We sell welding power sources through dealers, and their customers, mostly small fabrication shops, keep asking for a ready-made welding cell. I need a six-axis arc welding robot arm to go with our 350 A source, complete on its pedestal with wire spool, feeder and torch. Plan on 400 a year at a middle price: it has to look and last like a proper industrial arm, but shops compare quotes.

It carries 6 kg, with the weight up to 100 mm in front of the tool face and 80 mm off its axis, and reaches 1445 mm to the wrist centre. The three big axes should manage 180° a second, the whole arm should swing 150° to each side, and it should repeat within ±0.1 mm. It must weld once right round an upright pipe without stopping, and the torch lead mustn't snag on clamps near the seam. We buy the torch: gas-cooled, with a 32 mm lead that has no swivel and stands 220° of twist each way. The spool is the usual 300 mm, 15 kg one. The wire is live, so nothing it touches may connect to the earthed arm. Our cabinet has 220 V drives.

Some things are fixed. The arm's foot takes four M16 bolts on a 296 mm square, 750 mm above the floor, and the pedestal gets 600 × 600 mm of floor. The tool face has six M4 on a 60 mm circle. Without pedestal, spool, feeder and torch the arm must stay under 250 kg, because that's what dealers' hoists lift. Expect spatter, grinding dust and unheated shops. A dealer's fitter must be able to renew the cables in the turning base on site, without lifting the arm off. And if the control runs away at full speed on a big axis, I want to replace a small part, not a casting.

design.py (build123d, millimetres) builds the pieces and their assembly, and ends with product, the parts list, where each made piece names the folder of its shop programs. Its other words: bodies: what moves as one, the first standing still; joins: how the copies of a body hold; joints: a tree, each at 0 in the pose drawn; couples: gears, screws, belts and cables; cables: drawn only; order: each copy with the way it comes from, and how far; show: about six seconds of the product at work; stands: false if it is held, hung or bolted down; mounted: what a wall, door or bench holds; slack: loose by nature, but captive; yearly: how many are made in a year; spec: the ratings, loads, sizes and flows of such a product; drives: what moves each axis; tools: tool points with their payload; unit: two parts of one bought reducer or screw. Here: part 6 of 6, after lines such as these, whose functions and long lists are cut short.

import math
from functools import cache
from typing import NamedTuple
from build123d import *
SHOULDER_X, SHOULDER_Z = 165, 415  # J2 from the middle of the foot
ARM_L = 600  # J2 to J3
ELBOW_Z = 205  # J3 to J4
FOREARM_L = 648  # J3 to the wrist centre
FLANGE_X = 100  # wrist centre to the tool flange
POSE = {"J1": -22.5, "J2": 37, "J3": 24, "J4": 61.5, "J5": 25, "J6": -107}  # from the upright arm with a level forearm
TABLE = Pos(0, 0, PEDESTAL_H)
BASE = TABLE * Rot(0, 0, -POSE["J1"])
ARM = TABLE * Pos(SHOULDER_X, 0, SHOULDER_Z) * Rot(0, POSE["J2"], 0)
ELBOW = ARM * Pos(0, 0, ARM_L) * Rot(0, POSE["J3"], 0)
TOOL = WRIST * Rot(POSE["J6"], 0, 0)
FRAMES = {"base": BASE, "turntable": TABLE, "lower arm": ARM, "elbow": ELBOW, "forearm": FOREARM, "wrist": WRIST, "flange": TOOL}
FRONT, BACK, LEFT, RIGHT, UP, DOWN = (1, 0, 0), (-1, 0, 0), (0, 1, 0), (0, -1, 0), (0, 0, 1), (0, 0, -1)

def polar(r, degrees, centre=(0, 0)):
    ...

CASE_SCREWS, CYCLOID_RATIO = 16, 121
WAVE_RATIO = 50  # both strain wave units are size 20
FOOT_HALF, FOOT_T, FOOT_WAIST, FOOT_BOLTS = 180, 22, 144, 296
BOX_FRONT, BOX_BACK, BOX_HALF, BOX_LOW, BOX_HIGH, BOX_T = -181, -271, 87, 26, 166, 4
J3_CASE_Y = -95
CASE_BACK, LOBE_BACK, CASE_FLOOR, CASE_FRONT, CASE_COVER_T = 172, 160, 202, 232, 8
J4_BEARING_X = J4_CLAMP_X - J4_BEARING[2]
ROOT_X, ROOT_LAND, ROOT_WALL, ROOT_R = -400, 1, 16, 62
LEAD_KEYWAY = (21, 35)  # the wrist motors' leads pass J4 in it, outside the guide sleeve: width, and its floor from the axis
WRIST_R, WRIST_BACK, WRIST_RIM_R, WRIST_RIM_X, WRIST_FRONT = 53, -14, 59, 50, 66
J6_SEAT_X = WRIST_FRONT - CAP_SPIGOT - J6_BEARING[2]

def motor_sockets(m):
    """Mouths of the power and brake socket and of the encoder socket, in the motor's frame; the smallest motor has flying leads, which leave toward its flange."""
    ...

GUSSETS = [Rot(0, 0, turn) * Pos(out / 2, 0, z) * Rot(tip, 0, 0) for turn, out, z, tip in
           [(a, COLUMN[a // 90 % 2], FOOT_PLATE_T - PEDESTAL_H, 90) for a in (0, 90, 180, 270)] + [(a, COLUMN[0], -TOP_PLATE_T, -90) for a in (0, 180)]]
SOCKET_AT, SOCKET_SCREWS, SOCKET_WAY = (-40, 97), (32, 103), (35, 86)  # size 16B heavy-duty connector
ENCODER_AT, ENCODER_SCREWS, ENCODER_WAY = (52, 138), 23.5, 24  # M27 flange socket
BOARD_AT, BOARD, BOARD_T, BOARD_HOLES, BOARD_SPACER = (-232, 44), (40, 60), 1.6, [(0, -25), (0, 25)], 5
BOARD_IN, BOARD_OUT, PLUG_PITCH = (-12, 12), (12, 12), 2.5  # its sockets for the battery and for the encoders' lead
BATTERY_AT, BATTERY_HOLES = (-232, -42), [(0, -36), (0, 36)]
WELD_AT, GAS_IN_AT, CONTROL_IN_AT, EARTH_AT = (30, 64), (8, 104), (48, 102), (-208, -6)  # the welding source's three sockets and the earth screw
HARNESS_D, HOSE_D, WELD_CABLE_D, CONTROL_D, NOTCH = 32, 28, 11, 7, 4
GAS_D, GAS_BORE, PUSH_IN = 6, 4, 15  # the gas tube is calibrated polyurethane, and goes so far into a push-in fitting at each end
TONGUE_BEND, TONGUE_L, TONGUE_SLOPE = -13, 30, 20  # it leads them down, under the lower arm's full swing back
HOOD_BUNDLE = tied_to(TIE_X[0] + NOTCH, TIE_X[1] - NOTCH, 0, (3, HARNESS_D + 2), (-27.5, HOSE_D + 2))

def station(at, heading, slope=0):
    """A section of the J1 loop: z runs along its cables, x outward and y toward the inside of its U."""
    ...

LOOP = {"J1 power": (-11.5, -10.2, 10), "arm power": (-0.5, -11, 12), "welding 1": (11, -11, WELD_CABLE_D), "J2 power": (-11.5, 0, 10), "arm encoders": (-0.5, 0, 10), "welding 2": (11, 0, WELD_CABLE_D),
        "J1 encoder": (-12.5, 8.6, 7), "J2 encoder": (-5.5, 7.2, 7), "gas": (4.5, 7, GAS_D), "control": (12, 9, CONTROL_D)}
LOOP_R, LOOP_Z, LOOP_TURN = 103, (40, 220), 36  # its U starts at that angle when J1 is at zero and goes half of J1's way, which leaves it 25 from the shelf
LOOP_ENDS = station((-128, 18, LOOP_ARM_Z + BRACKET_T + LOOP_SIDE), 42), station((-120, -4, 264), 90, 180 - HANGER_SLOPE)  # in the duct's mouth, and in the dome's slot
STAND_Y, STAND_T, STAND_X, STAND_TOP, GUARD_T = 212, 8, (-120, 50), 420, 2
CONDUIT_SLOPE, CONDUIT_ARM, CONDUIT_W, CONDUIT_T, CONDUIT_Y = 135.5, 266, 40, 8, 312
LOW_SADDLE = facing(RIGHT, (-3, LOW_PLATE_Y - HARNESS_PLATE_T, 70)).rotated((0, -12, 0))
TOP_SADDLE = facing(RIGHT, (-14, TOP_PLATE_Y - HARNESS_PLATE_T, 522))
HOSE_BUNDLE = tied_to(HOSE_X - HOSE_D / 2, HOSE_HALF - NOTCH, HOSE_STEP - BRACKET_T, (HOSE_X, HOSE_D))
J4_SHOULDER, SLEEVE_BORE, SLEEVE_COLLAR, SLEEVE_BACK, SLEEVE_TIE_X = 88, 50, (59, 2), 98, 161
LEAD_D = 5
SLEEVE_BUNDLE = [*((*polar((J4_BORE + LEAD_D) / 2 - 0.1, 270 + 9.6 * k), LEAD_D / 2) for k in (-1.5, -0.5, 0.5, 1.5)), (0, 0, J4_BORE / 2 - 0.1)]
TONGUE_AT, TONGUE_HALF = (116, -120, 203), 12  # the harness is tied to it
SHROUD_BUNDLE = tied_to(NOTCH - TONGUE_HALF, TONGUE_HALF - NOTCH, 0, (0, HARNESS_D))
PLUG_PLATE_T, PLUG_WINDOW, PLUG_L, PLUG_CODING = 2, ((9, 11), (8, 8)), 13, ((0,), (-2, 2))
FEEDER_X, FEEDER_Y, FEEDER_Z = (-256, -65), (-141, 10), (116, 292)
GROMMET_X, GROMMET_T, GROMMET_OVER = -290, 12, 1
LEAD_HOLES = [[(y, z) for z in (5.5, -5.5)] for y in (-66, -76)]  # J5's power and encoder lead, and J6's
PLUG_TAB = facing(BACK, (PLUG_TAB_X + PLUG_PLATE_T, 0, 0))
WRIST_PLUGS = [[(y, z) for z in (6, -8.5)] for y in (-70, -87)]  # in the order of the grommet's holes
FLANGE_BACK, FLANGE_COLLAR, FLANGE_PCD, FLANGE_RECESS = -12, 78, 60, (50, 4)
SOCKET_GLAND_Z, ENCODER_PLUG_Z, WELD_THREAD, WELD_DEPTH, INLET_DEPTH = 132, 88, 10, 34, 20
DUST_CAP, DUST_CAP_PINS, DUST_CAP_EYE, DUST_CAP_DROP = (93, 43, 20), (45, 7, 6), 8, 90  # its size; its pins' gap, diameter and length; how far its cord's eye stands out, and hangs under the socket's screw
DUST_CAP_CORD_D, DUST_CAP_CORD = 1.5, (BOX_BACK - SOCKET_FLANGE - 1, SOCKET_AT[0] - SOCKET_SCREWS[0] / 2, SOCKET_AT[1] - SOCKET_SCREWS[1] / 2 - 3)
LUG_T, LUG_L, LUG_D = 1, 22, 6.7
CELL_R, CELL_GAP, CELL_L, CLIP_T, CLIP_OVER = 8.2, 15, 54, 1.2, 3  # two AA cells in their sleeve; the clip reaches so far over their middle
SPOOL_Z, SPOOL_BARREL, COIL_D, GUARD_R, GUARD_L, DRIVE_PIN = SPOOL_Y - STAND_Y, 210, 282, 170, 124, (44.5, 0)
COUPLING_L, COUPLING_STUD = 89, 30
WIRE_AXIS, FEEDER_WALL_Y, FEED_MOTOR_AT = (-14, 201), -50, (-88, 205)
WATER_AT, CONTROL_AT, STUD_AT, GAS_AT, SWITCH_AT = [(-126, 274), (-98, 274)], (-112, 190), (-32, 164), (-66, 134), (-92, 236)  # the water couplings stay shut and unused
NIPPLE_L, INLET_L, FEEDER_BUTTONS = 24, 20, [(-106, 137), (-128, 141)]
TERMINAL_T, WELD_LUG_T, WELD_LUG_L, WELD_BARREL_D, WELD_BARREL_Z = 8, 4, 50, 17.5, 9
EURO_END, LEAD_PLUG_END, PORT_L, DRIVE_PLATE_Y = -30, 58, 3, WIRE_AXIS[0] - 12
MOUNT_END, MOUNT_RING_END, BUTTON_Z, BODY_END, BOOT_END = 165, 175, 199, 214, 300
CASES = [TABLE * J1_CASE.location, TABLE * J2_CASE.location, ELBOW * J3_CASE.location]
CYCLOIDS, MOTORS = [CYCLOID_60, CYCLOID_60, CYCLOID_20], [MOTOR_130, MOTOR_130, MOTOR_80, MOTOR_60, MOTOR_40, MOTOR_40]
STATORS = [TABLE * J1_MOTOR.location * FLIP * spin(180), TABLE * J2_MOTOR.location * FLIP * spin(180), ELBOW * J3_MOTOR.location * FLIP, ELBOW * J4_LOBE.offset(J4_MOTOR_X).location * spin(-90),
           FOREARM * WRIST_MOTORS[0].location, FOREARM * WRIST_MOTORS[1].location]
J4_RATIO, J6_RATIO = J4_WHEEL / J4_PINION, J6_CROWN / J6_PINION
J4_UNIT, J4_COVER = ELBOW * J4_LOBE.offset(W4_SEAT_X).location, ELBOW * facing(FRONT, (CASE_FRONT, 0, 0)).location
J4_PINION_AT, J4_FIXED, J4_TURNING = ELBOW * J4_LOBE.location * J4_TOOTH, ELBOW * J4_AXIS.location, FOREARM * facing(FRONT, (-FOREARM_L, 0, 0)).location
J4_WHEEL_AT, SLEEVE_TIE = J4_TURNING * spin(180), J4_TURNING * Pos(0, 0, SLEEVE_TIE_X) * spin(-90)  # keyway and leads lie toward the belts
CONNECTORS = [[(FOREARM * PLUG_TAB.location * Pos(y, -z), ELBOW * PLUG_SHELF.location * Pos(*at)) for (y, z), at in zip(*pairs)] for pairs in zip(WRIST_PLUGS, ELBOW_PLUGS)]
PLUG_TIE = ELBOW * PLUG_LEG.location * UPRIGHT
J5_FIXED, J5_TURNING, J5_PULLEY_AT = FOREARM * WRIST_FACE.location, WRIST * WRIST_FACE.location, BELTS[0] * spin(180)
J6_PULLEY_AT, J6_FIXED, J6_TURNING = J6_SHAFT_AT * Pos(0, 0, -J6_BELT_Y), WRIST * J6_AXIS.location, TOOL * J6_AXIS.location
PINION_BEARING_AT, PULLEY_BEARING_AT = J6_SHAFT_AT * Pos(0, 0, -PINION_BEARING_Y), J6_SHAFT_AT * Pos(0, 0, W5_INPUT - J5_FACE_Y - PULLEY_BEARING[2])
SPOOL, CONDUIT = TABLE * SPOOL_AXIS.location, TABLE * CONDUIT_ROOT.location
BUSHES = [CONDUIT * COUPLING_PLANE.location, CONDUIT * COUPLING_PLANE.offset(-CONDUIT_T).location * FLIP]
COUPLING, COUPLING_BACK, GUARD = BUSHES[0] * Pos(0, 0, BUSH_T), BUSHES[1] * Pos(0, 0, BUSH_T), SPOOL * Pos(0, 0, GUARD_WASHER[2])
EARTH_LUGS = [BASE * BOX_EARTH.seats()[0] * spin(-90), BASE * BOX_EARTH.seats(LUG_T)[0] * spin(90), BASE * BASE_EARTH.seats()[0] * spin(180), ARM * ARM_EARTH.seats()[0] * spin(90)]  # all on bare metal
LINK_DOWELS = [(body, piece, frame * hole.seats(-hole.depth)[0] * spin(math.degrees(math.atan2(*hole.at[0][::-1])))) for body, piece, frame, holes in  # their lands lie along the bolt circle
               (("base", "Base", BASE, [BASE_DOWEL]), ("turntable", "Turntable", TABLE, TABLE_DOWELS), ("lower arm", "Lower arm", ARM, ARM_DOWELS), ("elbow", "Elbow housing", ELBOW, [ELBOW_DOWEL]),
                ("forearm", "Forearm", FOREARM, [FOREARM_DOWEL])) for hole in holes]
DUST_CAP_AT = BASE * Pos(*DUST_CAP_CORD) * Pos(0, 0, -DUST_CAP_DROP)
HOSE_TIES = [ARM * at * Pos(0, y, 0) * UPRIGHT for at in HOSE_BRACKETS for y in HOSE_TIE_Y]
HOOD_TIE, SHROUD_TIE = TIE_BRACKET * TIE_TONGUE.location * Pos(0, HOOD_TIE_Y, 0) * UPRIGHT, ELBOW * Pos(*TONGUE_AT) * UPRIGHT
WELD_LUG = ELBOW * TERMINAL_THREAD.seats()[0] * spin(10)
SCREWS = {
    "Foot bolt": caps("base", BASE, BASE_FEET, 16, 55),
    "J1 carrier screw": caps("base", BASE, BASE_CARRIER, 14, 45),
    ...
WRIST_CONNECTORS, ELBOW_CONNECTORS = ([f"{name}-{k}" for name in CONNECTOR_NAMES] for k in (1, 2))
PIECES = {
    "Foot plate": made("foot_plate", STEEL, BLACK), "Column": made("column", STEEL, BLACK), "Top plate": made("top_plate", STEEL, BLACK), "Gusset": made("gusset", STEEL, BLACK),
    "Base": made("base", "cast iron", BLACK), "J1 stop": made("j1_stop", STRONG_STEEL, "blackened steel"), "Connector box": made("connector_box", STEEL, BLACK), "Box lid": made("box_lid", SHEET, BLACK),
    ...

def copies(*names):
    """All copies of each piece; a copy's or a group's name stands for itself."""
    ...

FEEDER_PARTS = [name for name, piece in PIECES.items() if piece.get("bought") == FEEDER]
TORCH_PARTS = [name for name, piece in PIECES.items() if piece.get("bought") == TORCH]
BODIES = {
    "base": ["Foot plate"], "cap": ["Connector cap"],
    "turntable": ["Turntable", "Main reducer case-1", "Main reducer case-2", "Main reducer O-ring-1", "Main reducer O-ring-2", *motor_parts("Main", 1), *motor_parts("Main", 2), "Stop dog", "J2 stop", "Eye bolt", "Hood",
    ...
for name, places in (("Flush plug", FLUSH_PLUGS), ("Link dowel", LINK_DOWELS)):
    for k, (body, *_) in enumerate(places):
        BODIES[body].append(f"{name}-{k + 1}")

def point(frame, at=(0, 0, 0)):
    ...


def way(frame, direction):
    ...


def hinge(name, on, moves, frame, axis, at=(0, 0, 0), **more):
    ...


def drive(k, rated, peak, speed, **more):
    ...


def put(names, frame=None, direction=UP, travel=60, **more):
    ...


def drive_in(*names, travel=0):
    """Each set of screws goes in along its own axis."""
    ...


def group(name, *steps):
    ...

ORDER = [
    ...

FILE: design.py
    put("@torch insulator", TOOL, FRONT, 20), *drive_in("Adapter screw"),
    put(TORCH_PARTS, TOOL, FRONT, 20), *drive_in("Torch screw"),
    put("Tie bracket", TABLE, RIGHT), *drive_in("Tie bracket screw"), put("Hood", TABLE, BACK, 90), *drive_in("Hood screw"),
    put("Earth lug-4", ARM, RIGHT, 70), *drive_in("Arm earth screw"),
    put(["Lower harness plate", "Upper harness plate"], ARM, RIGHT), *drive_in("Harness plate screw"), put(["Saddle", "Hose bracket"], ARM, RIGHT), *drive_in("Saddle screw", "Hose bracket screw"),
    put("Shroud", ELBOW, UP, 170), *drive_in("Shroud screw"), put("Feeder rail", ELBOW), *drive_in("Rail screw"),
    group("feeder", put(FEEDER_PARTS), put("Insulator", ELBOW, DOWN, 20), put("Feeder tray", ELBOW, DOWN, 40), put("Insulating cup", ELBOW, DOWN, 30), put("Feeder washer", ELBOW, DOWN, 30),
          *drive_in("Feeder screw"), put("Gas nipple", ELBOW, FRONT, 10), put("Welding lug", ELBOW, FRONT, 40), put("Lug sleeve", WELD_LUG, FRONT, 30), *drive_in("Welding lug bolt"), put("Torch lead plug", ELBOW, FRONT, 20)),
    put("@feeder", ELBOW), *drive_in("Right tray screw", "Left tray screw"),
    group("spool holder", put("Spool bracket"), put("Guard washer", SPOOL), put("Spool guard", SPOOL), *drive_in("Guard screw"), put(["Spool spindle", "Spool hub"], SPOOL), *drive_in("Spindle screw"),
          put("Conduit arm", CONDUIT, (0.2, 0, 1), 40), *drive_in("Conduit arm screw"),
          *(put(f"Conduit bush-{k + 1}", at, UP, 15) for k, at in enumerate(BUSHES)), put("Conduit coupling", COUPLING, UP, 40), *(put(f"Coupling {piece}", COUPLING, DOWN, 25) for piece in ("washer", "nut"))),
    put("@spool holder", TABLE, LEFT), *drive_in("Spool bracket screw"), put(["Spool", "Wire coil"], SPOOL, UP, 130), put("Spool nut", SPOOL, UP, 30),
    put(["Hood tie", "Hose tie", "Shroud tie"], in_place="tied"), put("Connector cap", BASE, DOWN, 20),
]


def on(body, *places):
    """Points of a cable in that link's frame; a second triple fixes its direction there."""
    return [(body, point(FRAMES[body], at[:3]), way(FRAMES[body], at[3:]) if at[3:] else None) for at in places]


def into_socket(body, k, which, toward=BACK):
    return [(body, point(STATORS[k], motor_sockets(MOTORS[k])[which]), way(STATORS[k], toward))]


def board_plug(at):
    return BOARD_AT[0] + at[0], BOARD_AT[1] + at[1], BOX_LOW + BOX_T + BOARD_SPACER + BOARD_T + 6


def cable(d, finish, *stretches):
    places = [place for stretch in stretches for place in stretch]
    steps = [(Vector(b[1]) - Vector(a[1])).normalized() for a, b in zip(places, places[1:])]
    ways = [[round(v, 4) for v in (a + b).normalized()] for a, b in zip(steps[:1] + steps, steps + steps[-1:])]
    return {"d": d, "finish": finish, "through": [[body, at, given or smooth] for (body, at, given), smooth in zip(places, ways)]}


def loop_stations():
    """From its tie in the duct's mouth the loop lies round the column on the floor, turns up in a U and comes back under the turntable; the U rolls as J1 turns. Then it rises to its tie in the dome's slot."""
    (low, high), turn = LOOP_Z, LOOP_TURN + POSE["J1"] / 2
    bend = (high - low) / 2
    u = [(turn - math.degrees(reach / LOOP_R), low + bend - rise, slope) for slope in range(0, 181, 45) for rise, reach in [polar(bend, slope)]]
    lower = [LOOP_ENDS[0], station((*polar(LOOP_R, 132), low + 7), 44, -12), *(station((*polar(LOOP_R, a), z), a - 90, slope) for a, z, slope in [(96, low, 0), (60, low, 0), *u])]
    upper = [*(station((*polar(LOOP_R, a), high), a - 90, 180) for a in (88, 128)), station((*polar(106, 159), 236), 53, 152), LOOP_ENDS[1]]
    return [("base", BASE * at.location) for at in lower] + [("turntable", TABLE * at.location) for at in upper]


def in_loop(name, finish, start, *stretches, d=0):
    """A cable from a socket of the box, through the J1 loop, and on."""
    x, y, size = LOOP[name]
    return cable(d or size, finish, start, [(body, point(at, (x, y, 0)), way(at, UP)) for body, at in loop_stations()], *stretches)


def in_box(*at):
    return on("base", (*at, *FRONT))


def into_sleeve(by, mouth, x, z):
    """By way of a point in the dome, to a cable's end in the mouth of the harness or the hose, so far from its middle."""
    return on("turntable", by, (mouth[0] + x, mouth[1], mouth[2] + z, *mouth[3:]))


def at_plug(k, which, place, side, toward):
    """An end of a wrist lead's connector in the forearm (0) or on the elbow (1): the socket's (+1) or the plug's (-1)."""
    at = CONNECTORS[k][which][place]
    return [(("forearm", "elbow")[place], point(at, (0, 0, side * PLUG_L)), way(at, toward))]


def harness_lead(k, which):
    """From the harness's end to a socket of the plug bracket."""
    x, y, z = HARNESS_END
    return cable(LEAD_D, LEADS[which], on("elbow", (x - 2 + 11 * k, y, z + 2.5 + 6 * which, *LEFT)), at_plug(k, which, 1, 1, DOWN))


def wrist_lead(k, which):
    """From its plug there to the bracket's tie, in a loose coil round the guide sleeve, under its tie, through keyway, gallery and grommet, to a socket of the plug plate."""
    r, x, n, (y, z) = COIL_R[k], COIL_X[which], 2 * which + k, LEAD_HOLES[k][which]
    turns = [(x + COIL_PITCH * a / 360, *polar(r, COIL_START + a, (0, ELBOW_Z))) for a in range(0, COIL_TURN + 1, 60)]
    last = [("forearm", point(SLEEVE_TIE, (*polar(r - 2.5, COIL_END + 9.6 * n), turns[-1][0] + 3 - SLEEVE_TIE_X)), way(SLEEVE_TIE, (*polar(1, COIL_END + 9.6 * n + 90), 0.1)))]
    row = (-LEAD_KEYWAY[1] + LEAD_D / 2 + 0.3, -SLEEVE_BUNDLE[n][0])
    return cable(LEAD_D, LEADS[which], at_plug(k, which, 1, -1, DOWN), through_tie("elbow", PLUG_TIE, ((2 * which - k - 0.5) * LEAD_D, PLUG_PLATE_T + LEAD_D / 2), DOWN),
                 on("elbow", (x - 1, -44, 106 - 5 * k + 8 * which, *LEFT), *turns), last, through_tie("forearm", SLEEVE_TIE, SLEEVE_BUNDLE[n], FRONT),
                 on("forearm", (J4_BEARING_X - FOREARM_L - 4, *row, *FRONT), (ROOT_X + 2, *row, *FRONT), (-368, y + 22, z), (-338, y + 2, z), (GROMMET_X, y, z, *FRONT), (GROMMET_X + GROMMET_T, y, z, *FRONT)),
                 at_plug(k, which, 0, 1, DOWN))


def flying_lead(k, which, *places):
    """A wrist motor's own lead stays behind the plug plate, and turns up in a U to its plug."""
    (y, z), low, x = WRIST_PLUGS[k][which], FLYING_Z[which], PLUG_TAB.origin.X + PLUG_L
    return cable(LEAD_D, LEADS[which], into_socket("forearm", k + 4, which, UP), on("forearm", *places, (x, y, low, *FRONT), (x + (z - low) / 2, y, (z + low) / 2, *UP)), at_plug(k, which, 0, -1, UP))


def into_lug(body, k, toward=BACK):
    return [(body, point(EARTH_LUGS[k], (LUG_L, 0, LUG_D / 2)), way(EARTH_LUGS[k], toward))]


def through_tie(body, tie, circle, direction=None):
    return [(body, point(tie, (*circle[:2], 0)), direction and way(FRAMES[body], direction))]


LEADS = "black plastic", "#2a2c30 plastic"  # power with brake, and encoder
HOSE, EARTH, SLEEVE = "black rubber", "#b8c92e plastic", "#1c1c1e fabric"
HARNESS_END, SPARE_TURN, SPARE_R = (TONGUE_AT[0], J3_CASE_Y, 222), (67, -2), 72
COIL_R, COIL_X, COIL_PITCH, COIL_START, COIL_TURN, COIL_END = (34.5, 39.5), (110.2, 105), 11, 330, 840, 215  # over J4's range the coil closes on the sleeve and opens to the shroud's arch
FLYING_Z = (-50, -41)
HOSE_END_TIES = (-9, 9)
DOWN_TONGUE = (0.35, *polar(-1, TONGUE_SLOPE))
HOSE_SPLIT, HOSE_MOUTH, HARNESS_MOUTH = (56, -176, 124), (-147, -79, 288, *RIGHT), (-117, -89, 291, 0.05, -1, -0.15)
COIL_TIE = ELBOW * Plane((38, -292, 112), (0.2, 0.78, -0.7), (1, 1, 1.4)).location  # the hose's spare turn hangs from the harness here
COIL_BUNDLE = [((HARNESS_D + HOSE_D) / 2, 0, HOSE_D / 2), (0, 0, HARNESS_D / 2)]
POWER_X, ENCODER_IN = BOX_BACK + 18, (BOX_BACK + 12, *ENCODER_AT)

ARM_POWER = (in_box(POWER_X, SOCKET_AT[0], 76), into_sleeve((-122, -40, 298), HARNESS_MOUTH, -2, 7))
HARNESS_TO_ARM = (through_tie("turntable", HOOD_TIE, HOOD_BUNDLE[2], DOWN_TONGUE)
                  + on("turntable", (-90, -153, 273), (-42, -185, 263), (4, -203, 248), (68, -235, 230), (136, -265, 246))
                  + on("lower arm", (84, -266, -68), (48, -240, -4), (-3, LOW_SADDLE.origin.Y - 16, 70, -0.25, 0.05, 1)))

# Electrics. The cabinet is left out: it holds six servo drives, the brake relays and the two-channel stop circuit, which cuts the drives and lets all brakes fall.
#   Motor power, 3 x 220 V from each drive: J1 and J2 10 A (30 A peak) on 2.5 mm2 and two pins a phase, J3 4.4 A (13 A) on 1 mm2, J4 1.6 A (5 A), J5 and J6 1 A (3 A) on 0.5 mm2.
#     From the power connector three cables go through the J1 loop: one to J1, one to J2, and one by way of the grey harness to J3, J4 and the plug bracket's two power sockets.
#     J5 and J6 each have a lead from there to the plug plate, with a plug at each end, and their own lead beyond. Power and encoder plugs differ in size, and J5's and J6's in their keys.
#   Brakes, 24 V from the cabinet's relays: 0.8 A at J1 and J2, 0.4 A at J3, 0.3 A at each wrist axis; two cores in the same leads.
#   Encoders, 5 V 0.15 A each from the drives, and an RS-485 pair each: encoder connector, three cables beside those for power, and each motor's thinner lead.
#   Poles: power takes 24 and the brakes 12 of the power connector's 40; the encoders take 24 of the encoder connector's 28, and the screens its shell.
#   Encoder backup, 3.6 V 0.4 mA: battery pack, battery board, and a pair that joins the encoder cables behind their connector, so that it takes no pole and outlasts unplugging.
#   Earth: power connector to the box's earth screw, and on to the base's; a core in each power lead earths the motors and the links that carry them, and one from the harness the lower arm.
#   Welding source, from the box's three sockets by the black hose to the feeder: 350 A at 60 % duty on two cables of 35 mm2 to its terminal, gas to its nipple and valve, 24 V 3.5 A, the buttons' cores and the collision switch's pair to its control plug.
#     The control socket's twelve poles: 1 to 3 the 24 V, 4 to 6 the return of the feeder's motor, 7 its valve's, 8 and 9 that pair, 10 the two inching buttons, 11 the gas test button, 12 spare.
#     The buttons switch the 24 V to the source's inputs.
#     The four lie loose in the J1 loop. Beyond the dome the hose is a wrap-round cloth sleeve, closed over them, with 26 inside for their 11, 11, 7 and 6, which fill 48 % of it.
#     Current, gas and wire go on through the Euro plug and the torch lead, and the pairs of the switch and of the torch's inching button by the thin lead beside them.
#     All that is at the wire's potential is kept off the robot: by the spool's plastic hub, the conduit's bushes, the feeder's insulators, the guide sleeve and the torch insulator.
# The drives limit each motor's current, work out its heat from that, and read the encoder's heat sensor over its RS-485 pair; the cabinet's breakers guard the supply and the 24 V rail.
# Zones in the controller hold J3 under +78 degrees while J4 is between -10 and +175, where the belt cover would come to the lower arm's hub and the turntable,
# and over -75 while J2 is under -35, where the feeder would come to the hood. A third holds J2 under +138 while J1 is under -130, where the lower arm would come to the base's two plugs.
# It also keeps elbow, forearm, feeder, wrist and torch out of the room of turntable, base, connector box, plugs and pedestal.
# A further limit holds the sum of J4 and J6 within TORCH_TWIST while this torch is fitted, which is 240 degrees a metre in its lead.
CABLES = [
    in_loop("J1 power", LEADS[0], in_box(POWER_X, SOCKET_AT[0] - 8, 92), on("turntable", (-112, -23, 320), (-129, -9, 410), (-115, -1, 463)), into_socket("turntable", 0, 0)),
    in_loop("J2 power", LEADS[0], in_box(POWER_X, SOCKET_AT[0] - 2, 108), on("turntable", (-108, -37, 314), (-111, -9, 376), (-116, 34, 424), (-92, 66, 474), (-40, 90, 464), (30, 91, 422)),
            into_socket("turntable", 1, 0)),
    in_loop("arm power", LEADS[0], *ARM_POWER),
    in_loop("J1 encoder", LEADS[1], in_box(ENCODER_IN[0], ENCODER_AT[0] - 6, ENCODER_AT[1]), on("turntable", (-107, -44, 305), (-126, -34, 390), (-144, -12, 446), (-122, 0, 494)), into_socket("turntable", 0, 1)),
    in_loop("J2 encoder", LEADS[1], in_box(ENCODER_IN[0], ENCODER_AT[0] + 1, ENCODER_AT[1] + 5),
            on("turntable", (-114, -46, 306), (-136, -16, 370), (-134, 38, 420), (-106, 72, 486), (-40, 110, 470), (30, 115, 424)), into_socket("turntable", 1, 1)),
    in_loop("arm encoders", LEADS[1], in_box(ENCODER_IN[0], ENCODER_AT[0] + 2, ENCODER_AT[1] - 4), into_sleeve((-124, -45, 288), HARNESS_MOUTH, -6, -5)),
    *(in_loop(f"welding {k}", HOSE, in_box(BOX_BACK + WELD_DEPTH, WELD_AT[0], WELD_AT[1] - side), into_sleeve(by, HOSE_MOUTH, 0, side))
      for k, side, by in ((1, WELD_CABLE_D / 2, (-137, -35, 293)), (2, -WELD_CABLE_D / 2, (-132, -29, 280)))),
    in_loop("gas", HOSE, in_box(BOX_BACK + INLET_DEPTH - PUSH_IN, *GAS_IN_AT) + in_box(BOX_BACK + INLET_DEPTH, *GAS_IN_AT), into_sleeve((-128, -43, 279), HOSE_MOUTH, 8, -4)),
    in_loop("control", HOSE, in_box(BOX_BACK + INLET_DEPTH, *CONTROL_IN_AT), into_sleeve((-138, -36, 279), HOSE_MOUTH, -8, -4)),
    *(cable(1.5, finish, on("base", (BATTERY_AT[0] + 6 * pole, BATTERY_AT[1] + CELL_L / 2, 42, *LEFT), (BATTERY_AT[0] - 8 + 2 * pole, 24, 53), (*board_plug((BOARD_IN[0] + pole * PLUG_PITCH / 2, BOARD_IN[1])), *DOWN)))
      for pole, finish in ((-1, "red plastic"), (1, "black plastic"))),
    cable(4, LEADS[1], on("base", (*board_plug(BOARD_OUT), *UP), (-216, 68, 76), (-226, 64, 122), (*ENCODER_IN, *BACK))),
    cable(4, EARTH, on("base", (BOX_BACK + 18, SOCKET_AT[0], 62, *FRONT), (-222, -58, 58), (EARTH_AT[0], -52, 40)), into_lug("base", 0)),
    cable(4, EARTH, into_lug("base", 1, FRONT), into_lug("base", 2)),
    cable(DUST_CAP_CORD_D, "#8f9499 plastic", on("base", DUST_CAP_CORD), [("cap", point(DUST_CAP_AT, (0, 0, z)), None) for z in (0, -2 * DUST_CAP_EYE)]),  # knotted inside the cap
    in_loop("arm power", EARTH, *ARM_POWER, HARNESS_TO_ARM, on("lower arm", (-6, -180, 118, *LEFT)), into_lug("lower arm", 3), d=4),  # a core of the arm's power cable
    cable(HARNESS_D, "#b9b6b2 fabric", on("turntable", HARNESS_MOUTH), HARNESS_TO_ARM, on("lower arm", (-18, -178, 170), (-28, -176, 300), (-22, -178, 430), (-14, TOP_SADDLE.origin.Y - 16, 522, 0.05, -0.1, 1)),
          on("elbow", (-14, -252, -8), (-16, -298, 52)), through_tie("elbow", COIL_TIE, COIL_BUNDLE[1]), on("elbow", (92, -232, 176)),
          through_tie("elbow", SHROUD_TIE, SHROUD_BUNDLE[2], LEFT), on("elbow", (*HARNESS_END, *LEFT))),
    cable(8, LEADS[0], on("elbow", (110, J3_CASE_Y, 214, -0.4, 1, -0.2), (86, -64, 186), (84, -42, 130), (84, -10, 66), (84, 32, 18)), into_socket("elbow", 2, 0)),
    cable(6, LEADS[1], on("elbow", (106, J3_CASE_Y, 220, -0.6, 1, 0), (80, -72, 196), (84, -52, 126), (104, -6, 58), (92, 52, 12)), into_socket("elbow", 2, 1)),
    cable(6, LEADS[0], on("elbow", (106, J3_CASE_Y, 226, -0.4, 1, 0), (84, -54, 198), (82, -32, 136), (92, -6, 82), (96, 22, 44)), into_socket("elbow", 3, 0)),
    cable(6, LEADS[1], on("elbow", (108, J3_CASE_Y, 232, -0.6, 1, 0), (76, -60, 204), (74, -38, 136), (76, -4, 70), (64, 28, 40)), into_socket("elbow", 3, 1)),
    *(lead(k, which) for lead in (harness_lead, wrist_lead) for k in (0, 1) for which in (0, 1)),
    flying_lead(0, 0, (-276, -50, -50, *RIGHT), (-256, -70, -50, *FRONT)), flying_lead(0, 1, (-276, -50, -42, *RIGHT), (-256, -70, -41, *FRONT)),
    flying_lead(1, 0, (-333, -60, -55, *RIGHT), (-330, -82, -37, 0.3, -0.3, 1), (-311, -86, -22, *FRONT), (-286, -84, -22, *FRONT), (-256, -80, -38)),
    flying_lead(1, 1, (-334, -44, -48, *RIGHT), (-329, -65, -34, 0.4, -0.4, 1), (-311, -70, -22, *FRONT), (-280, -74, -22, *FRONT), (-250, -85, -31)),
    cable(HOSE_D, SLEEVE, on("turntable", HOSE_MOUTH), through_tie("turntable", HOOD_TIE, HOOD_BUNDLE[3], DOWN_TONGUE),
          on("turntable", (-117, -168, 267), (-78, -202, 258), (-28, -220, 241), (27, -233, 211), (89, -247, 196), (155, -265, 214), (214, -263, 270)),
          on("lower arm", (100, -252, 10), (48, -250, 105)), *(through_tie("lower arm", tie, HOSE_BUNDLE[2], UP) for tie in HOSE_TIES),
          on("elbow", *((x, -260 - 7 * k, z) for k in range(1, 8) for x, z in [polar(SPARE_R, 230 - 60 * k, SPARE_TURN)])), through_tie("elbow", COIL_TIE, COIL_BUNDLE[0]),
          on("elbow", HOSE_SPLIT)),
    *(cable(WELD_CABLE_D, HOSE, on("elbow", *((x, y, z + side * WELD_CABLE_D / 2) for x, y, z in (HOSE_SPLIT, (58, -104, 146)))),
            [("elbow", point(WELD_LUG, (WELD_LUG_L, -3 * side, WELD_BARREL_Z)), way(WELD_LUG, BACK))]) for side in (-1, 1)),
    cable(3, "black plastic", [("elbow", point(COIL_TIE, (*polar(r + 1, angle, (x, y)), 0)), way(COIL_TIE, (*polar(1, angle + 90), 0)))
                               for (x, y, r), angles in zip(COIL_BUNDLE * 2, ((-80, 0, 80), (80, 180, 280), (-80,))) for angle in angles]),
    *(cable(2.5, "black plastic", [("turntable", point(HOOD_TIE, (*polar(HOSE_D / 2 + 1, angle, HOOD_BUNDLE[3][:2]), z)), way(HOOD_TIE, (*polar(1, angle + 90), 0))) for angle in range(0, 361, 90)])
      for z in HOSE_END_TIES),
    cable(CONTROL_D, HOSE, on("elbow", HOSE_SPLIT, (52, -128, 168), (20, -113, 189), (FEEDER_X[1] + 50, *CONTROL_AT, *BACK))),
    cable(GAS_D, HOSE, on("elbow", HOSE_SPLIT, (26, -94, 126), *((FEEDER_X[1] + NIPPLE_L - x, *GAS_AT, *BACK) for x in (0, PUSH_IN)))),
    cable(4, HOSE, on("elbow", (FEEDER_X[1] + 10, *SWITCH_AT, *FRONT), (6, -84, 262), (LEAD_PLUG_END - 18, WIRE_AXIS[0] - 14, WIRE_AXIS[1] + 14))),
    cable(32, HOSE, on("elbow", (LEAD_PLUG_END, *WIRE_AXIS, *FRONT), (SLEEVE_BACK, -5, ELBOW_Z - 1.5), (J4_BEARING_X - 10, 0, ELBOW_Z, *FRONT)),
          on("forearm", (ROOT_X + ROOT_WALL, 0, 2, 1, 0, 0.1), (-328, 11, 10), (-279, 40, 56), (-250, 62, 114), (-203, 84, 146), (-135, 88, 144), (-86, 64, 110), (-56, 32, 58)),
          on("wrist", (WRIST_BACK, 1, 2, 1, -0.25, -0.3), (40, 0, 0, *FRONT)), on("flange", (MOUNT_END, 0, 0, *FRONT))),
    cable(1.2, "copper", [("turntable", point(SPOOL, (*polar(COIL_D / 2, 152), CONDUIT_Y - STAND_Y)), None), ("turntable", point(COUPLING, (0, 0, -COUPLING_STUD)), way(COUPLING, UP))]),
    cable(10, "black plastic", [("turntable", point(COUPLING, (0, 0, COUPLING_L)), way(COUPLING, UP))], on("turntable", (-490, 248, 745), (-550, 40, 905), (-398, -177, 1086)),
          on("lower arm", (-682, -231, 552)), on("elbow", (-513, -126, 26), (FEEDER_X[0] - INLET_L, *WIRE_AXIS, *FRONT))),
]

PIPE_AT, SEAM_R, SEAM_H = polar(880, 30), 130, 520


def welding(angle, lift=0):
    """The axes with the torch upright at that angle round the pipe, its nozzle turned inward."""
    x, y = polar(SEAM_R, angle, PIPE_AT)
    out, up, fore = math.hypot(x, y) - SHOULDER_X, SEAM_H + lift - SHOULDER_Z, math.hypot(FOREARM_L, ELBOW_Z)
    span = math.hypot(out, up)
    j1 = math.degrees(math.atan2(y, x))
    j2 = math.degrees(math.atan2(out, up) - math.acos((ARM_L ** 2 + span ** 2 - fore ** 2) / (2 * ARM_L * span)))
    j3 = 90 + math.degrees(math.atan2(ELBOW_Z, FOREARM_L) - math.acos((ARM_L ** 2 + fore ** 2 - span ** 2) / (2 * ARM_L * fore)))
    axes = {"J1": j1 + POSE["J1"], "J2": j2, "J3": j3, "J4": 0, "J5": 90 - j2 - j3, "J6": j1 - angle}
    return {name: round(value - POSE[name], 1) for name, value in axes.items()}


SHOW = [{"move": welding(-150, 150), "seconds": 1.2}, {"move": welding(-150), "seconds": 0.4},
        *({"move": {**welding(angle), "spool": -(angle + 150) / 4}, "seconds": 0.3, "steady": True} for angle in range(-120, 241, 30)),
        {"move": welding(240, 150), "seconds": 0.4}, {"move": dict.fromkeys(POSE, 0), "seconds": 1.2}]

ARM_KG, KIT_KG = 215, 132

product = {
    "name": "Six-axis hollow-wrist arc welding robot, 6 kg, 1445 mm",
    "yearly": 400,
    "pieces": PIECES,
    "bodies": {body: copies(*names, *(name for name, s in SCREWS.items() if s.body == body)) for body, names in BODIES.items()},
    "joins": [*([f"Gusset-{k + 1}", other, "weld"] for k in range(len(GUSSETS)) for other in ("Column-1", "Foot plate-1" if k < 4 else "Top plate-1")),  # MAG fillet welds
              ["Column-1", "Foot plate-1", "weld"], ["Column-1", "Top plate-1", "weld"],
              ["Feeder window-1", "Feeder door-1", "glue"],  # it comes set into the door
              ["Hood tie-1", "Tie bracket-1", "tie"], ["Shroud tie-1", "Shroud-1", "tie"], *([tie, f"Hose bracket-{k // 2 + 1}", "tie"] for k, tie in enumerate(copies("Hose tie"))),
              ["Loop tie-1", "Loop bracket-1", "tie"], ["Loop tie-2", "Loop hanger-1", "tie"], ["Sleeve tie-1", "Guide sleeve-1", "tie"], ["Guide sleeve-1", "J4 wheel-1", "press"], ["Drum liner-1", "Base-1", "glue"], ["Shelf liner-1", "Base-1", "glue"],
              *([connector, "Plug plate-1", "snap"] for connector in WRIST_CONNECTORS), *([connector, "Plug bracket-1", "snap"] for connector in ELBOW_CONNECTORS), ["Plug tie-1", "Plug bracket-1", "tie"],
              ["J4 rear seal-1", "Elbow housing-1", "press"], ["Outrigger bearing outer ring-1", "J6 outrigger-1", "press"],
              *([f"Link dowel-{k + 1}", f"{piece}-1", "press"] for k, (_, piece, _) in enumerate(LINK_DOWELS)), *([dowel, "Turntable-1", "press"] for dowel in copies("J2 stop dowel")), ["Torch dowel-1", "Torch insulator-1", "press"],
              *([buffer, "Elbow housing-1", "press"] for buffer in copies("J3 buffer")), ["Lash pin-1", "J4 pinion-1", "press"], *([limiter, "Torch insulator-1", "press"] for limiter in copies("Compression limiter")),
              ["Lead grommet-1", "Forearm-1", "press"], ["Battery pack-1", "Battery holder-1", "snap"], ["Lug sleeve-1", "Welding lug-1", "press"],  # the sleeve is shrunk on
              ["J4 seal-1", "J4 cover-1", "press"], ["J6 front seal-1", "Wrist cap-1", "press"], ["J6 rear seal-1", "Wrist housing-1", "press"],
              *([dowel, "Elbow housing-1", "press"] for dowel in copies("J4 cover dowel")), ["Flange dowel-1", "Tool flange-1", "press"],
              ["Pinion bearing inner ring-1", "J6 pinion shaft-1", "press"], ["Pulley bearing outer ring-1", "J5 wave generator-1", "press"]],
    "joints": [hinge("J1", "base", "turntable", CASES[0], DOWN), hinge("J2", "turntable", "lower arm", CASES[1], DOWN), hinge("J3", "lower arm", "elbow", CASES[2], DOWN),
               hinge("J4", "elbow", "forearm", J4_FIXED, UP, (0, 0, CASE_FLOOR)), hinge("J5", "forearm", "wrist", J5_FIXED, DOWN), hinge("J6", "wrist", "flange", J6_FIXED, UP, (0, 0, J6_SEAT_X)),
               *(hinge(f"J{k + 1} rotor", on, f"J{k + 1} rotor", STATORS[k], UP if k == 3 else DOWN) for k, on in enumerate(("turntable", "turntable", "elbow", "elbow", "forearm", "forearm"))),
               hinge("J4 pinion", "elbow", "J4 pinion", J4_UNIT, UP), hinge("J5 input", "forearm", "J5 input", J5_FIXED, DOWN), hinge("J6 shaft", "wrist", "J6 shaft", PINION_BEARING_AT, DOWN),
               hinge("spool", "turntable", "spool", SPOOL, UP, holds_by=["Spool hub-1", "Spool spindle-1"]),
               {"name": "cap", "type": "ball", "on": "base", "moves": "cap", "at": point(DUST_CAP_AT), "axis": [0, 0, 1], "slack": True}],  # it swings on its cord
    "couples": [{"follows": "J1 rotor", "drive": "J1", "ratio": -CYCLOID_RATIO, "between": ["J1 input gear-1", "Main reducer carrier-1"], "unit": True},
                {"follows": "J2 rotor", "drive": "J2", "ratio": CYCLOID_RATIO, "between": ["J2 input gear-1", "Main reducer carrier-2"], "unit": True},
                {"follows": "J3 rotor", "drive": "J3", "ratio": -CYCLOID_RATIO, "between": ["J3 input gear-1", "J3 reducer carrier-1"], "unit": True},
                {"follows": "J4 pinion", "drive": "J4", "ratio": -J4_RATIO, "between": ["J4 pinion-1", "J4 wheel-1"]},
                {"follows": "J4 rotor", "drive": "J4 pinion", "ratio": -WAVE_RATIO, "between": ["J4 wave generator-1", "J4 flexspline-1"], "unit": True},
                {"follows": "J5 input", "drive": "J5", "ratio": -WAVE_RATIO, "between": ["J5 wave generator-1", "J5 flexspline-1"], "unit": True},
                {"follows": "J5 rotor", "drive": "J5 input", "between": ["J5 motor pulley-1", "J5 pulley-1"], "belt": "J5 belt-1"},
                {"follows": "J6 shaft", "drive": "J6", "ratio": J6_RATIO, "between": ["J6 pinion shaft-1", "J6 crown wheel-1"]},
                {"follows": "J6 rotor", "drive": "J6 shaft", "between": ["J6 motor pulley-1", "J6 pulley-1"], "belt": "J6 belt-1"}],  # this pulley turns with J5 too, which the controller takes out again
    "drives": [drive(1, 600, 1500, 217), drive(2, 600, 1500, 217), drive(3, 167, 412, 240), drive(4, 31, 78, 360), drive(5, 22, 56, 320), drive(6, 9, 27, 974, **{"with": "J5"})],
    "tools": [{"on": "Tool flange-1", "at": point(TOOL, (FLANGE_X, 0, 0)), "payload_kg": 6}],
    "cables": CABLES,
    "order": ORDER,
    "show": SHOW,
    "stands": False,
    "mounted": ["Foot plate-1"],  # by four M20 anchors, which belong to the floor and are left out
    "spec": {"grams": 1000 * (ARM_KG + KIT_KG), "volts": 220, "mates": [["Tool flange-1", f"PCD {FLANGE_PCD}"], ["Base-1", f"holes {FOOT_BOLTS}"]]},
}
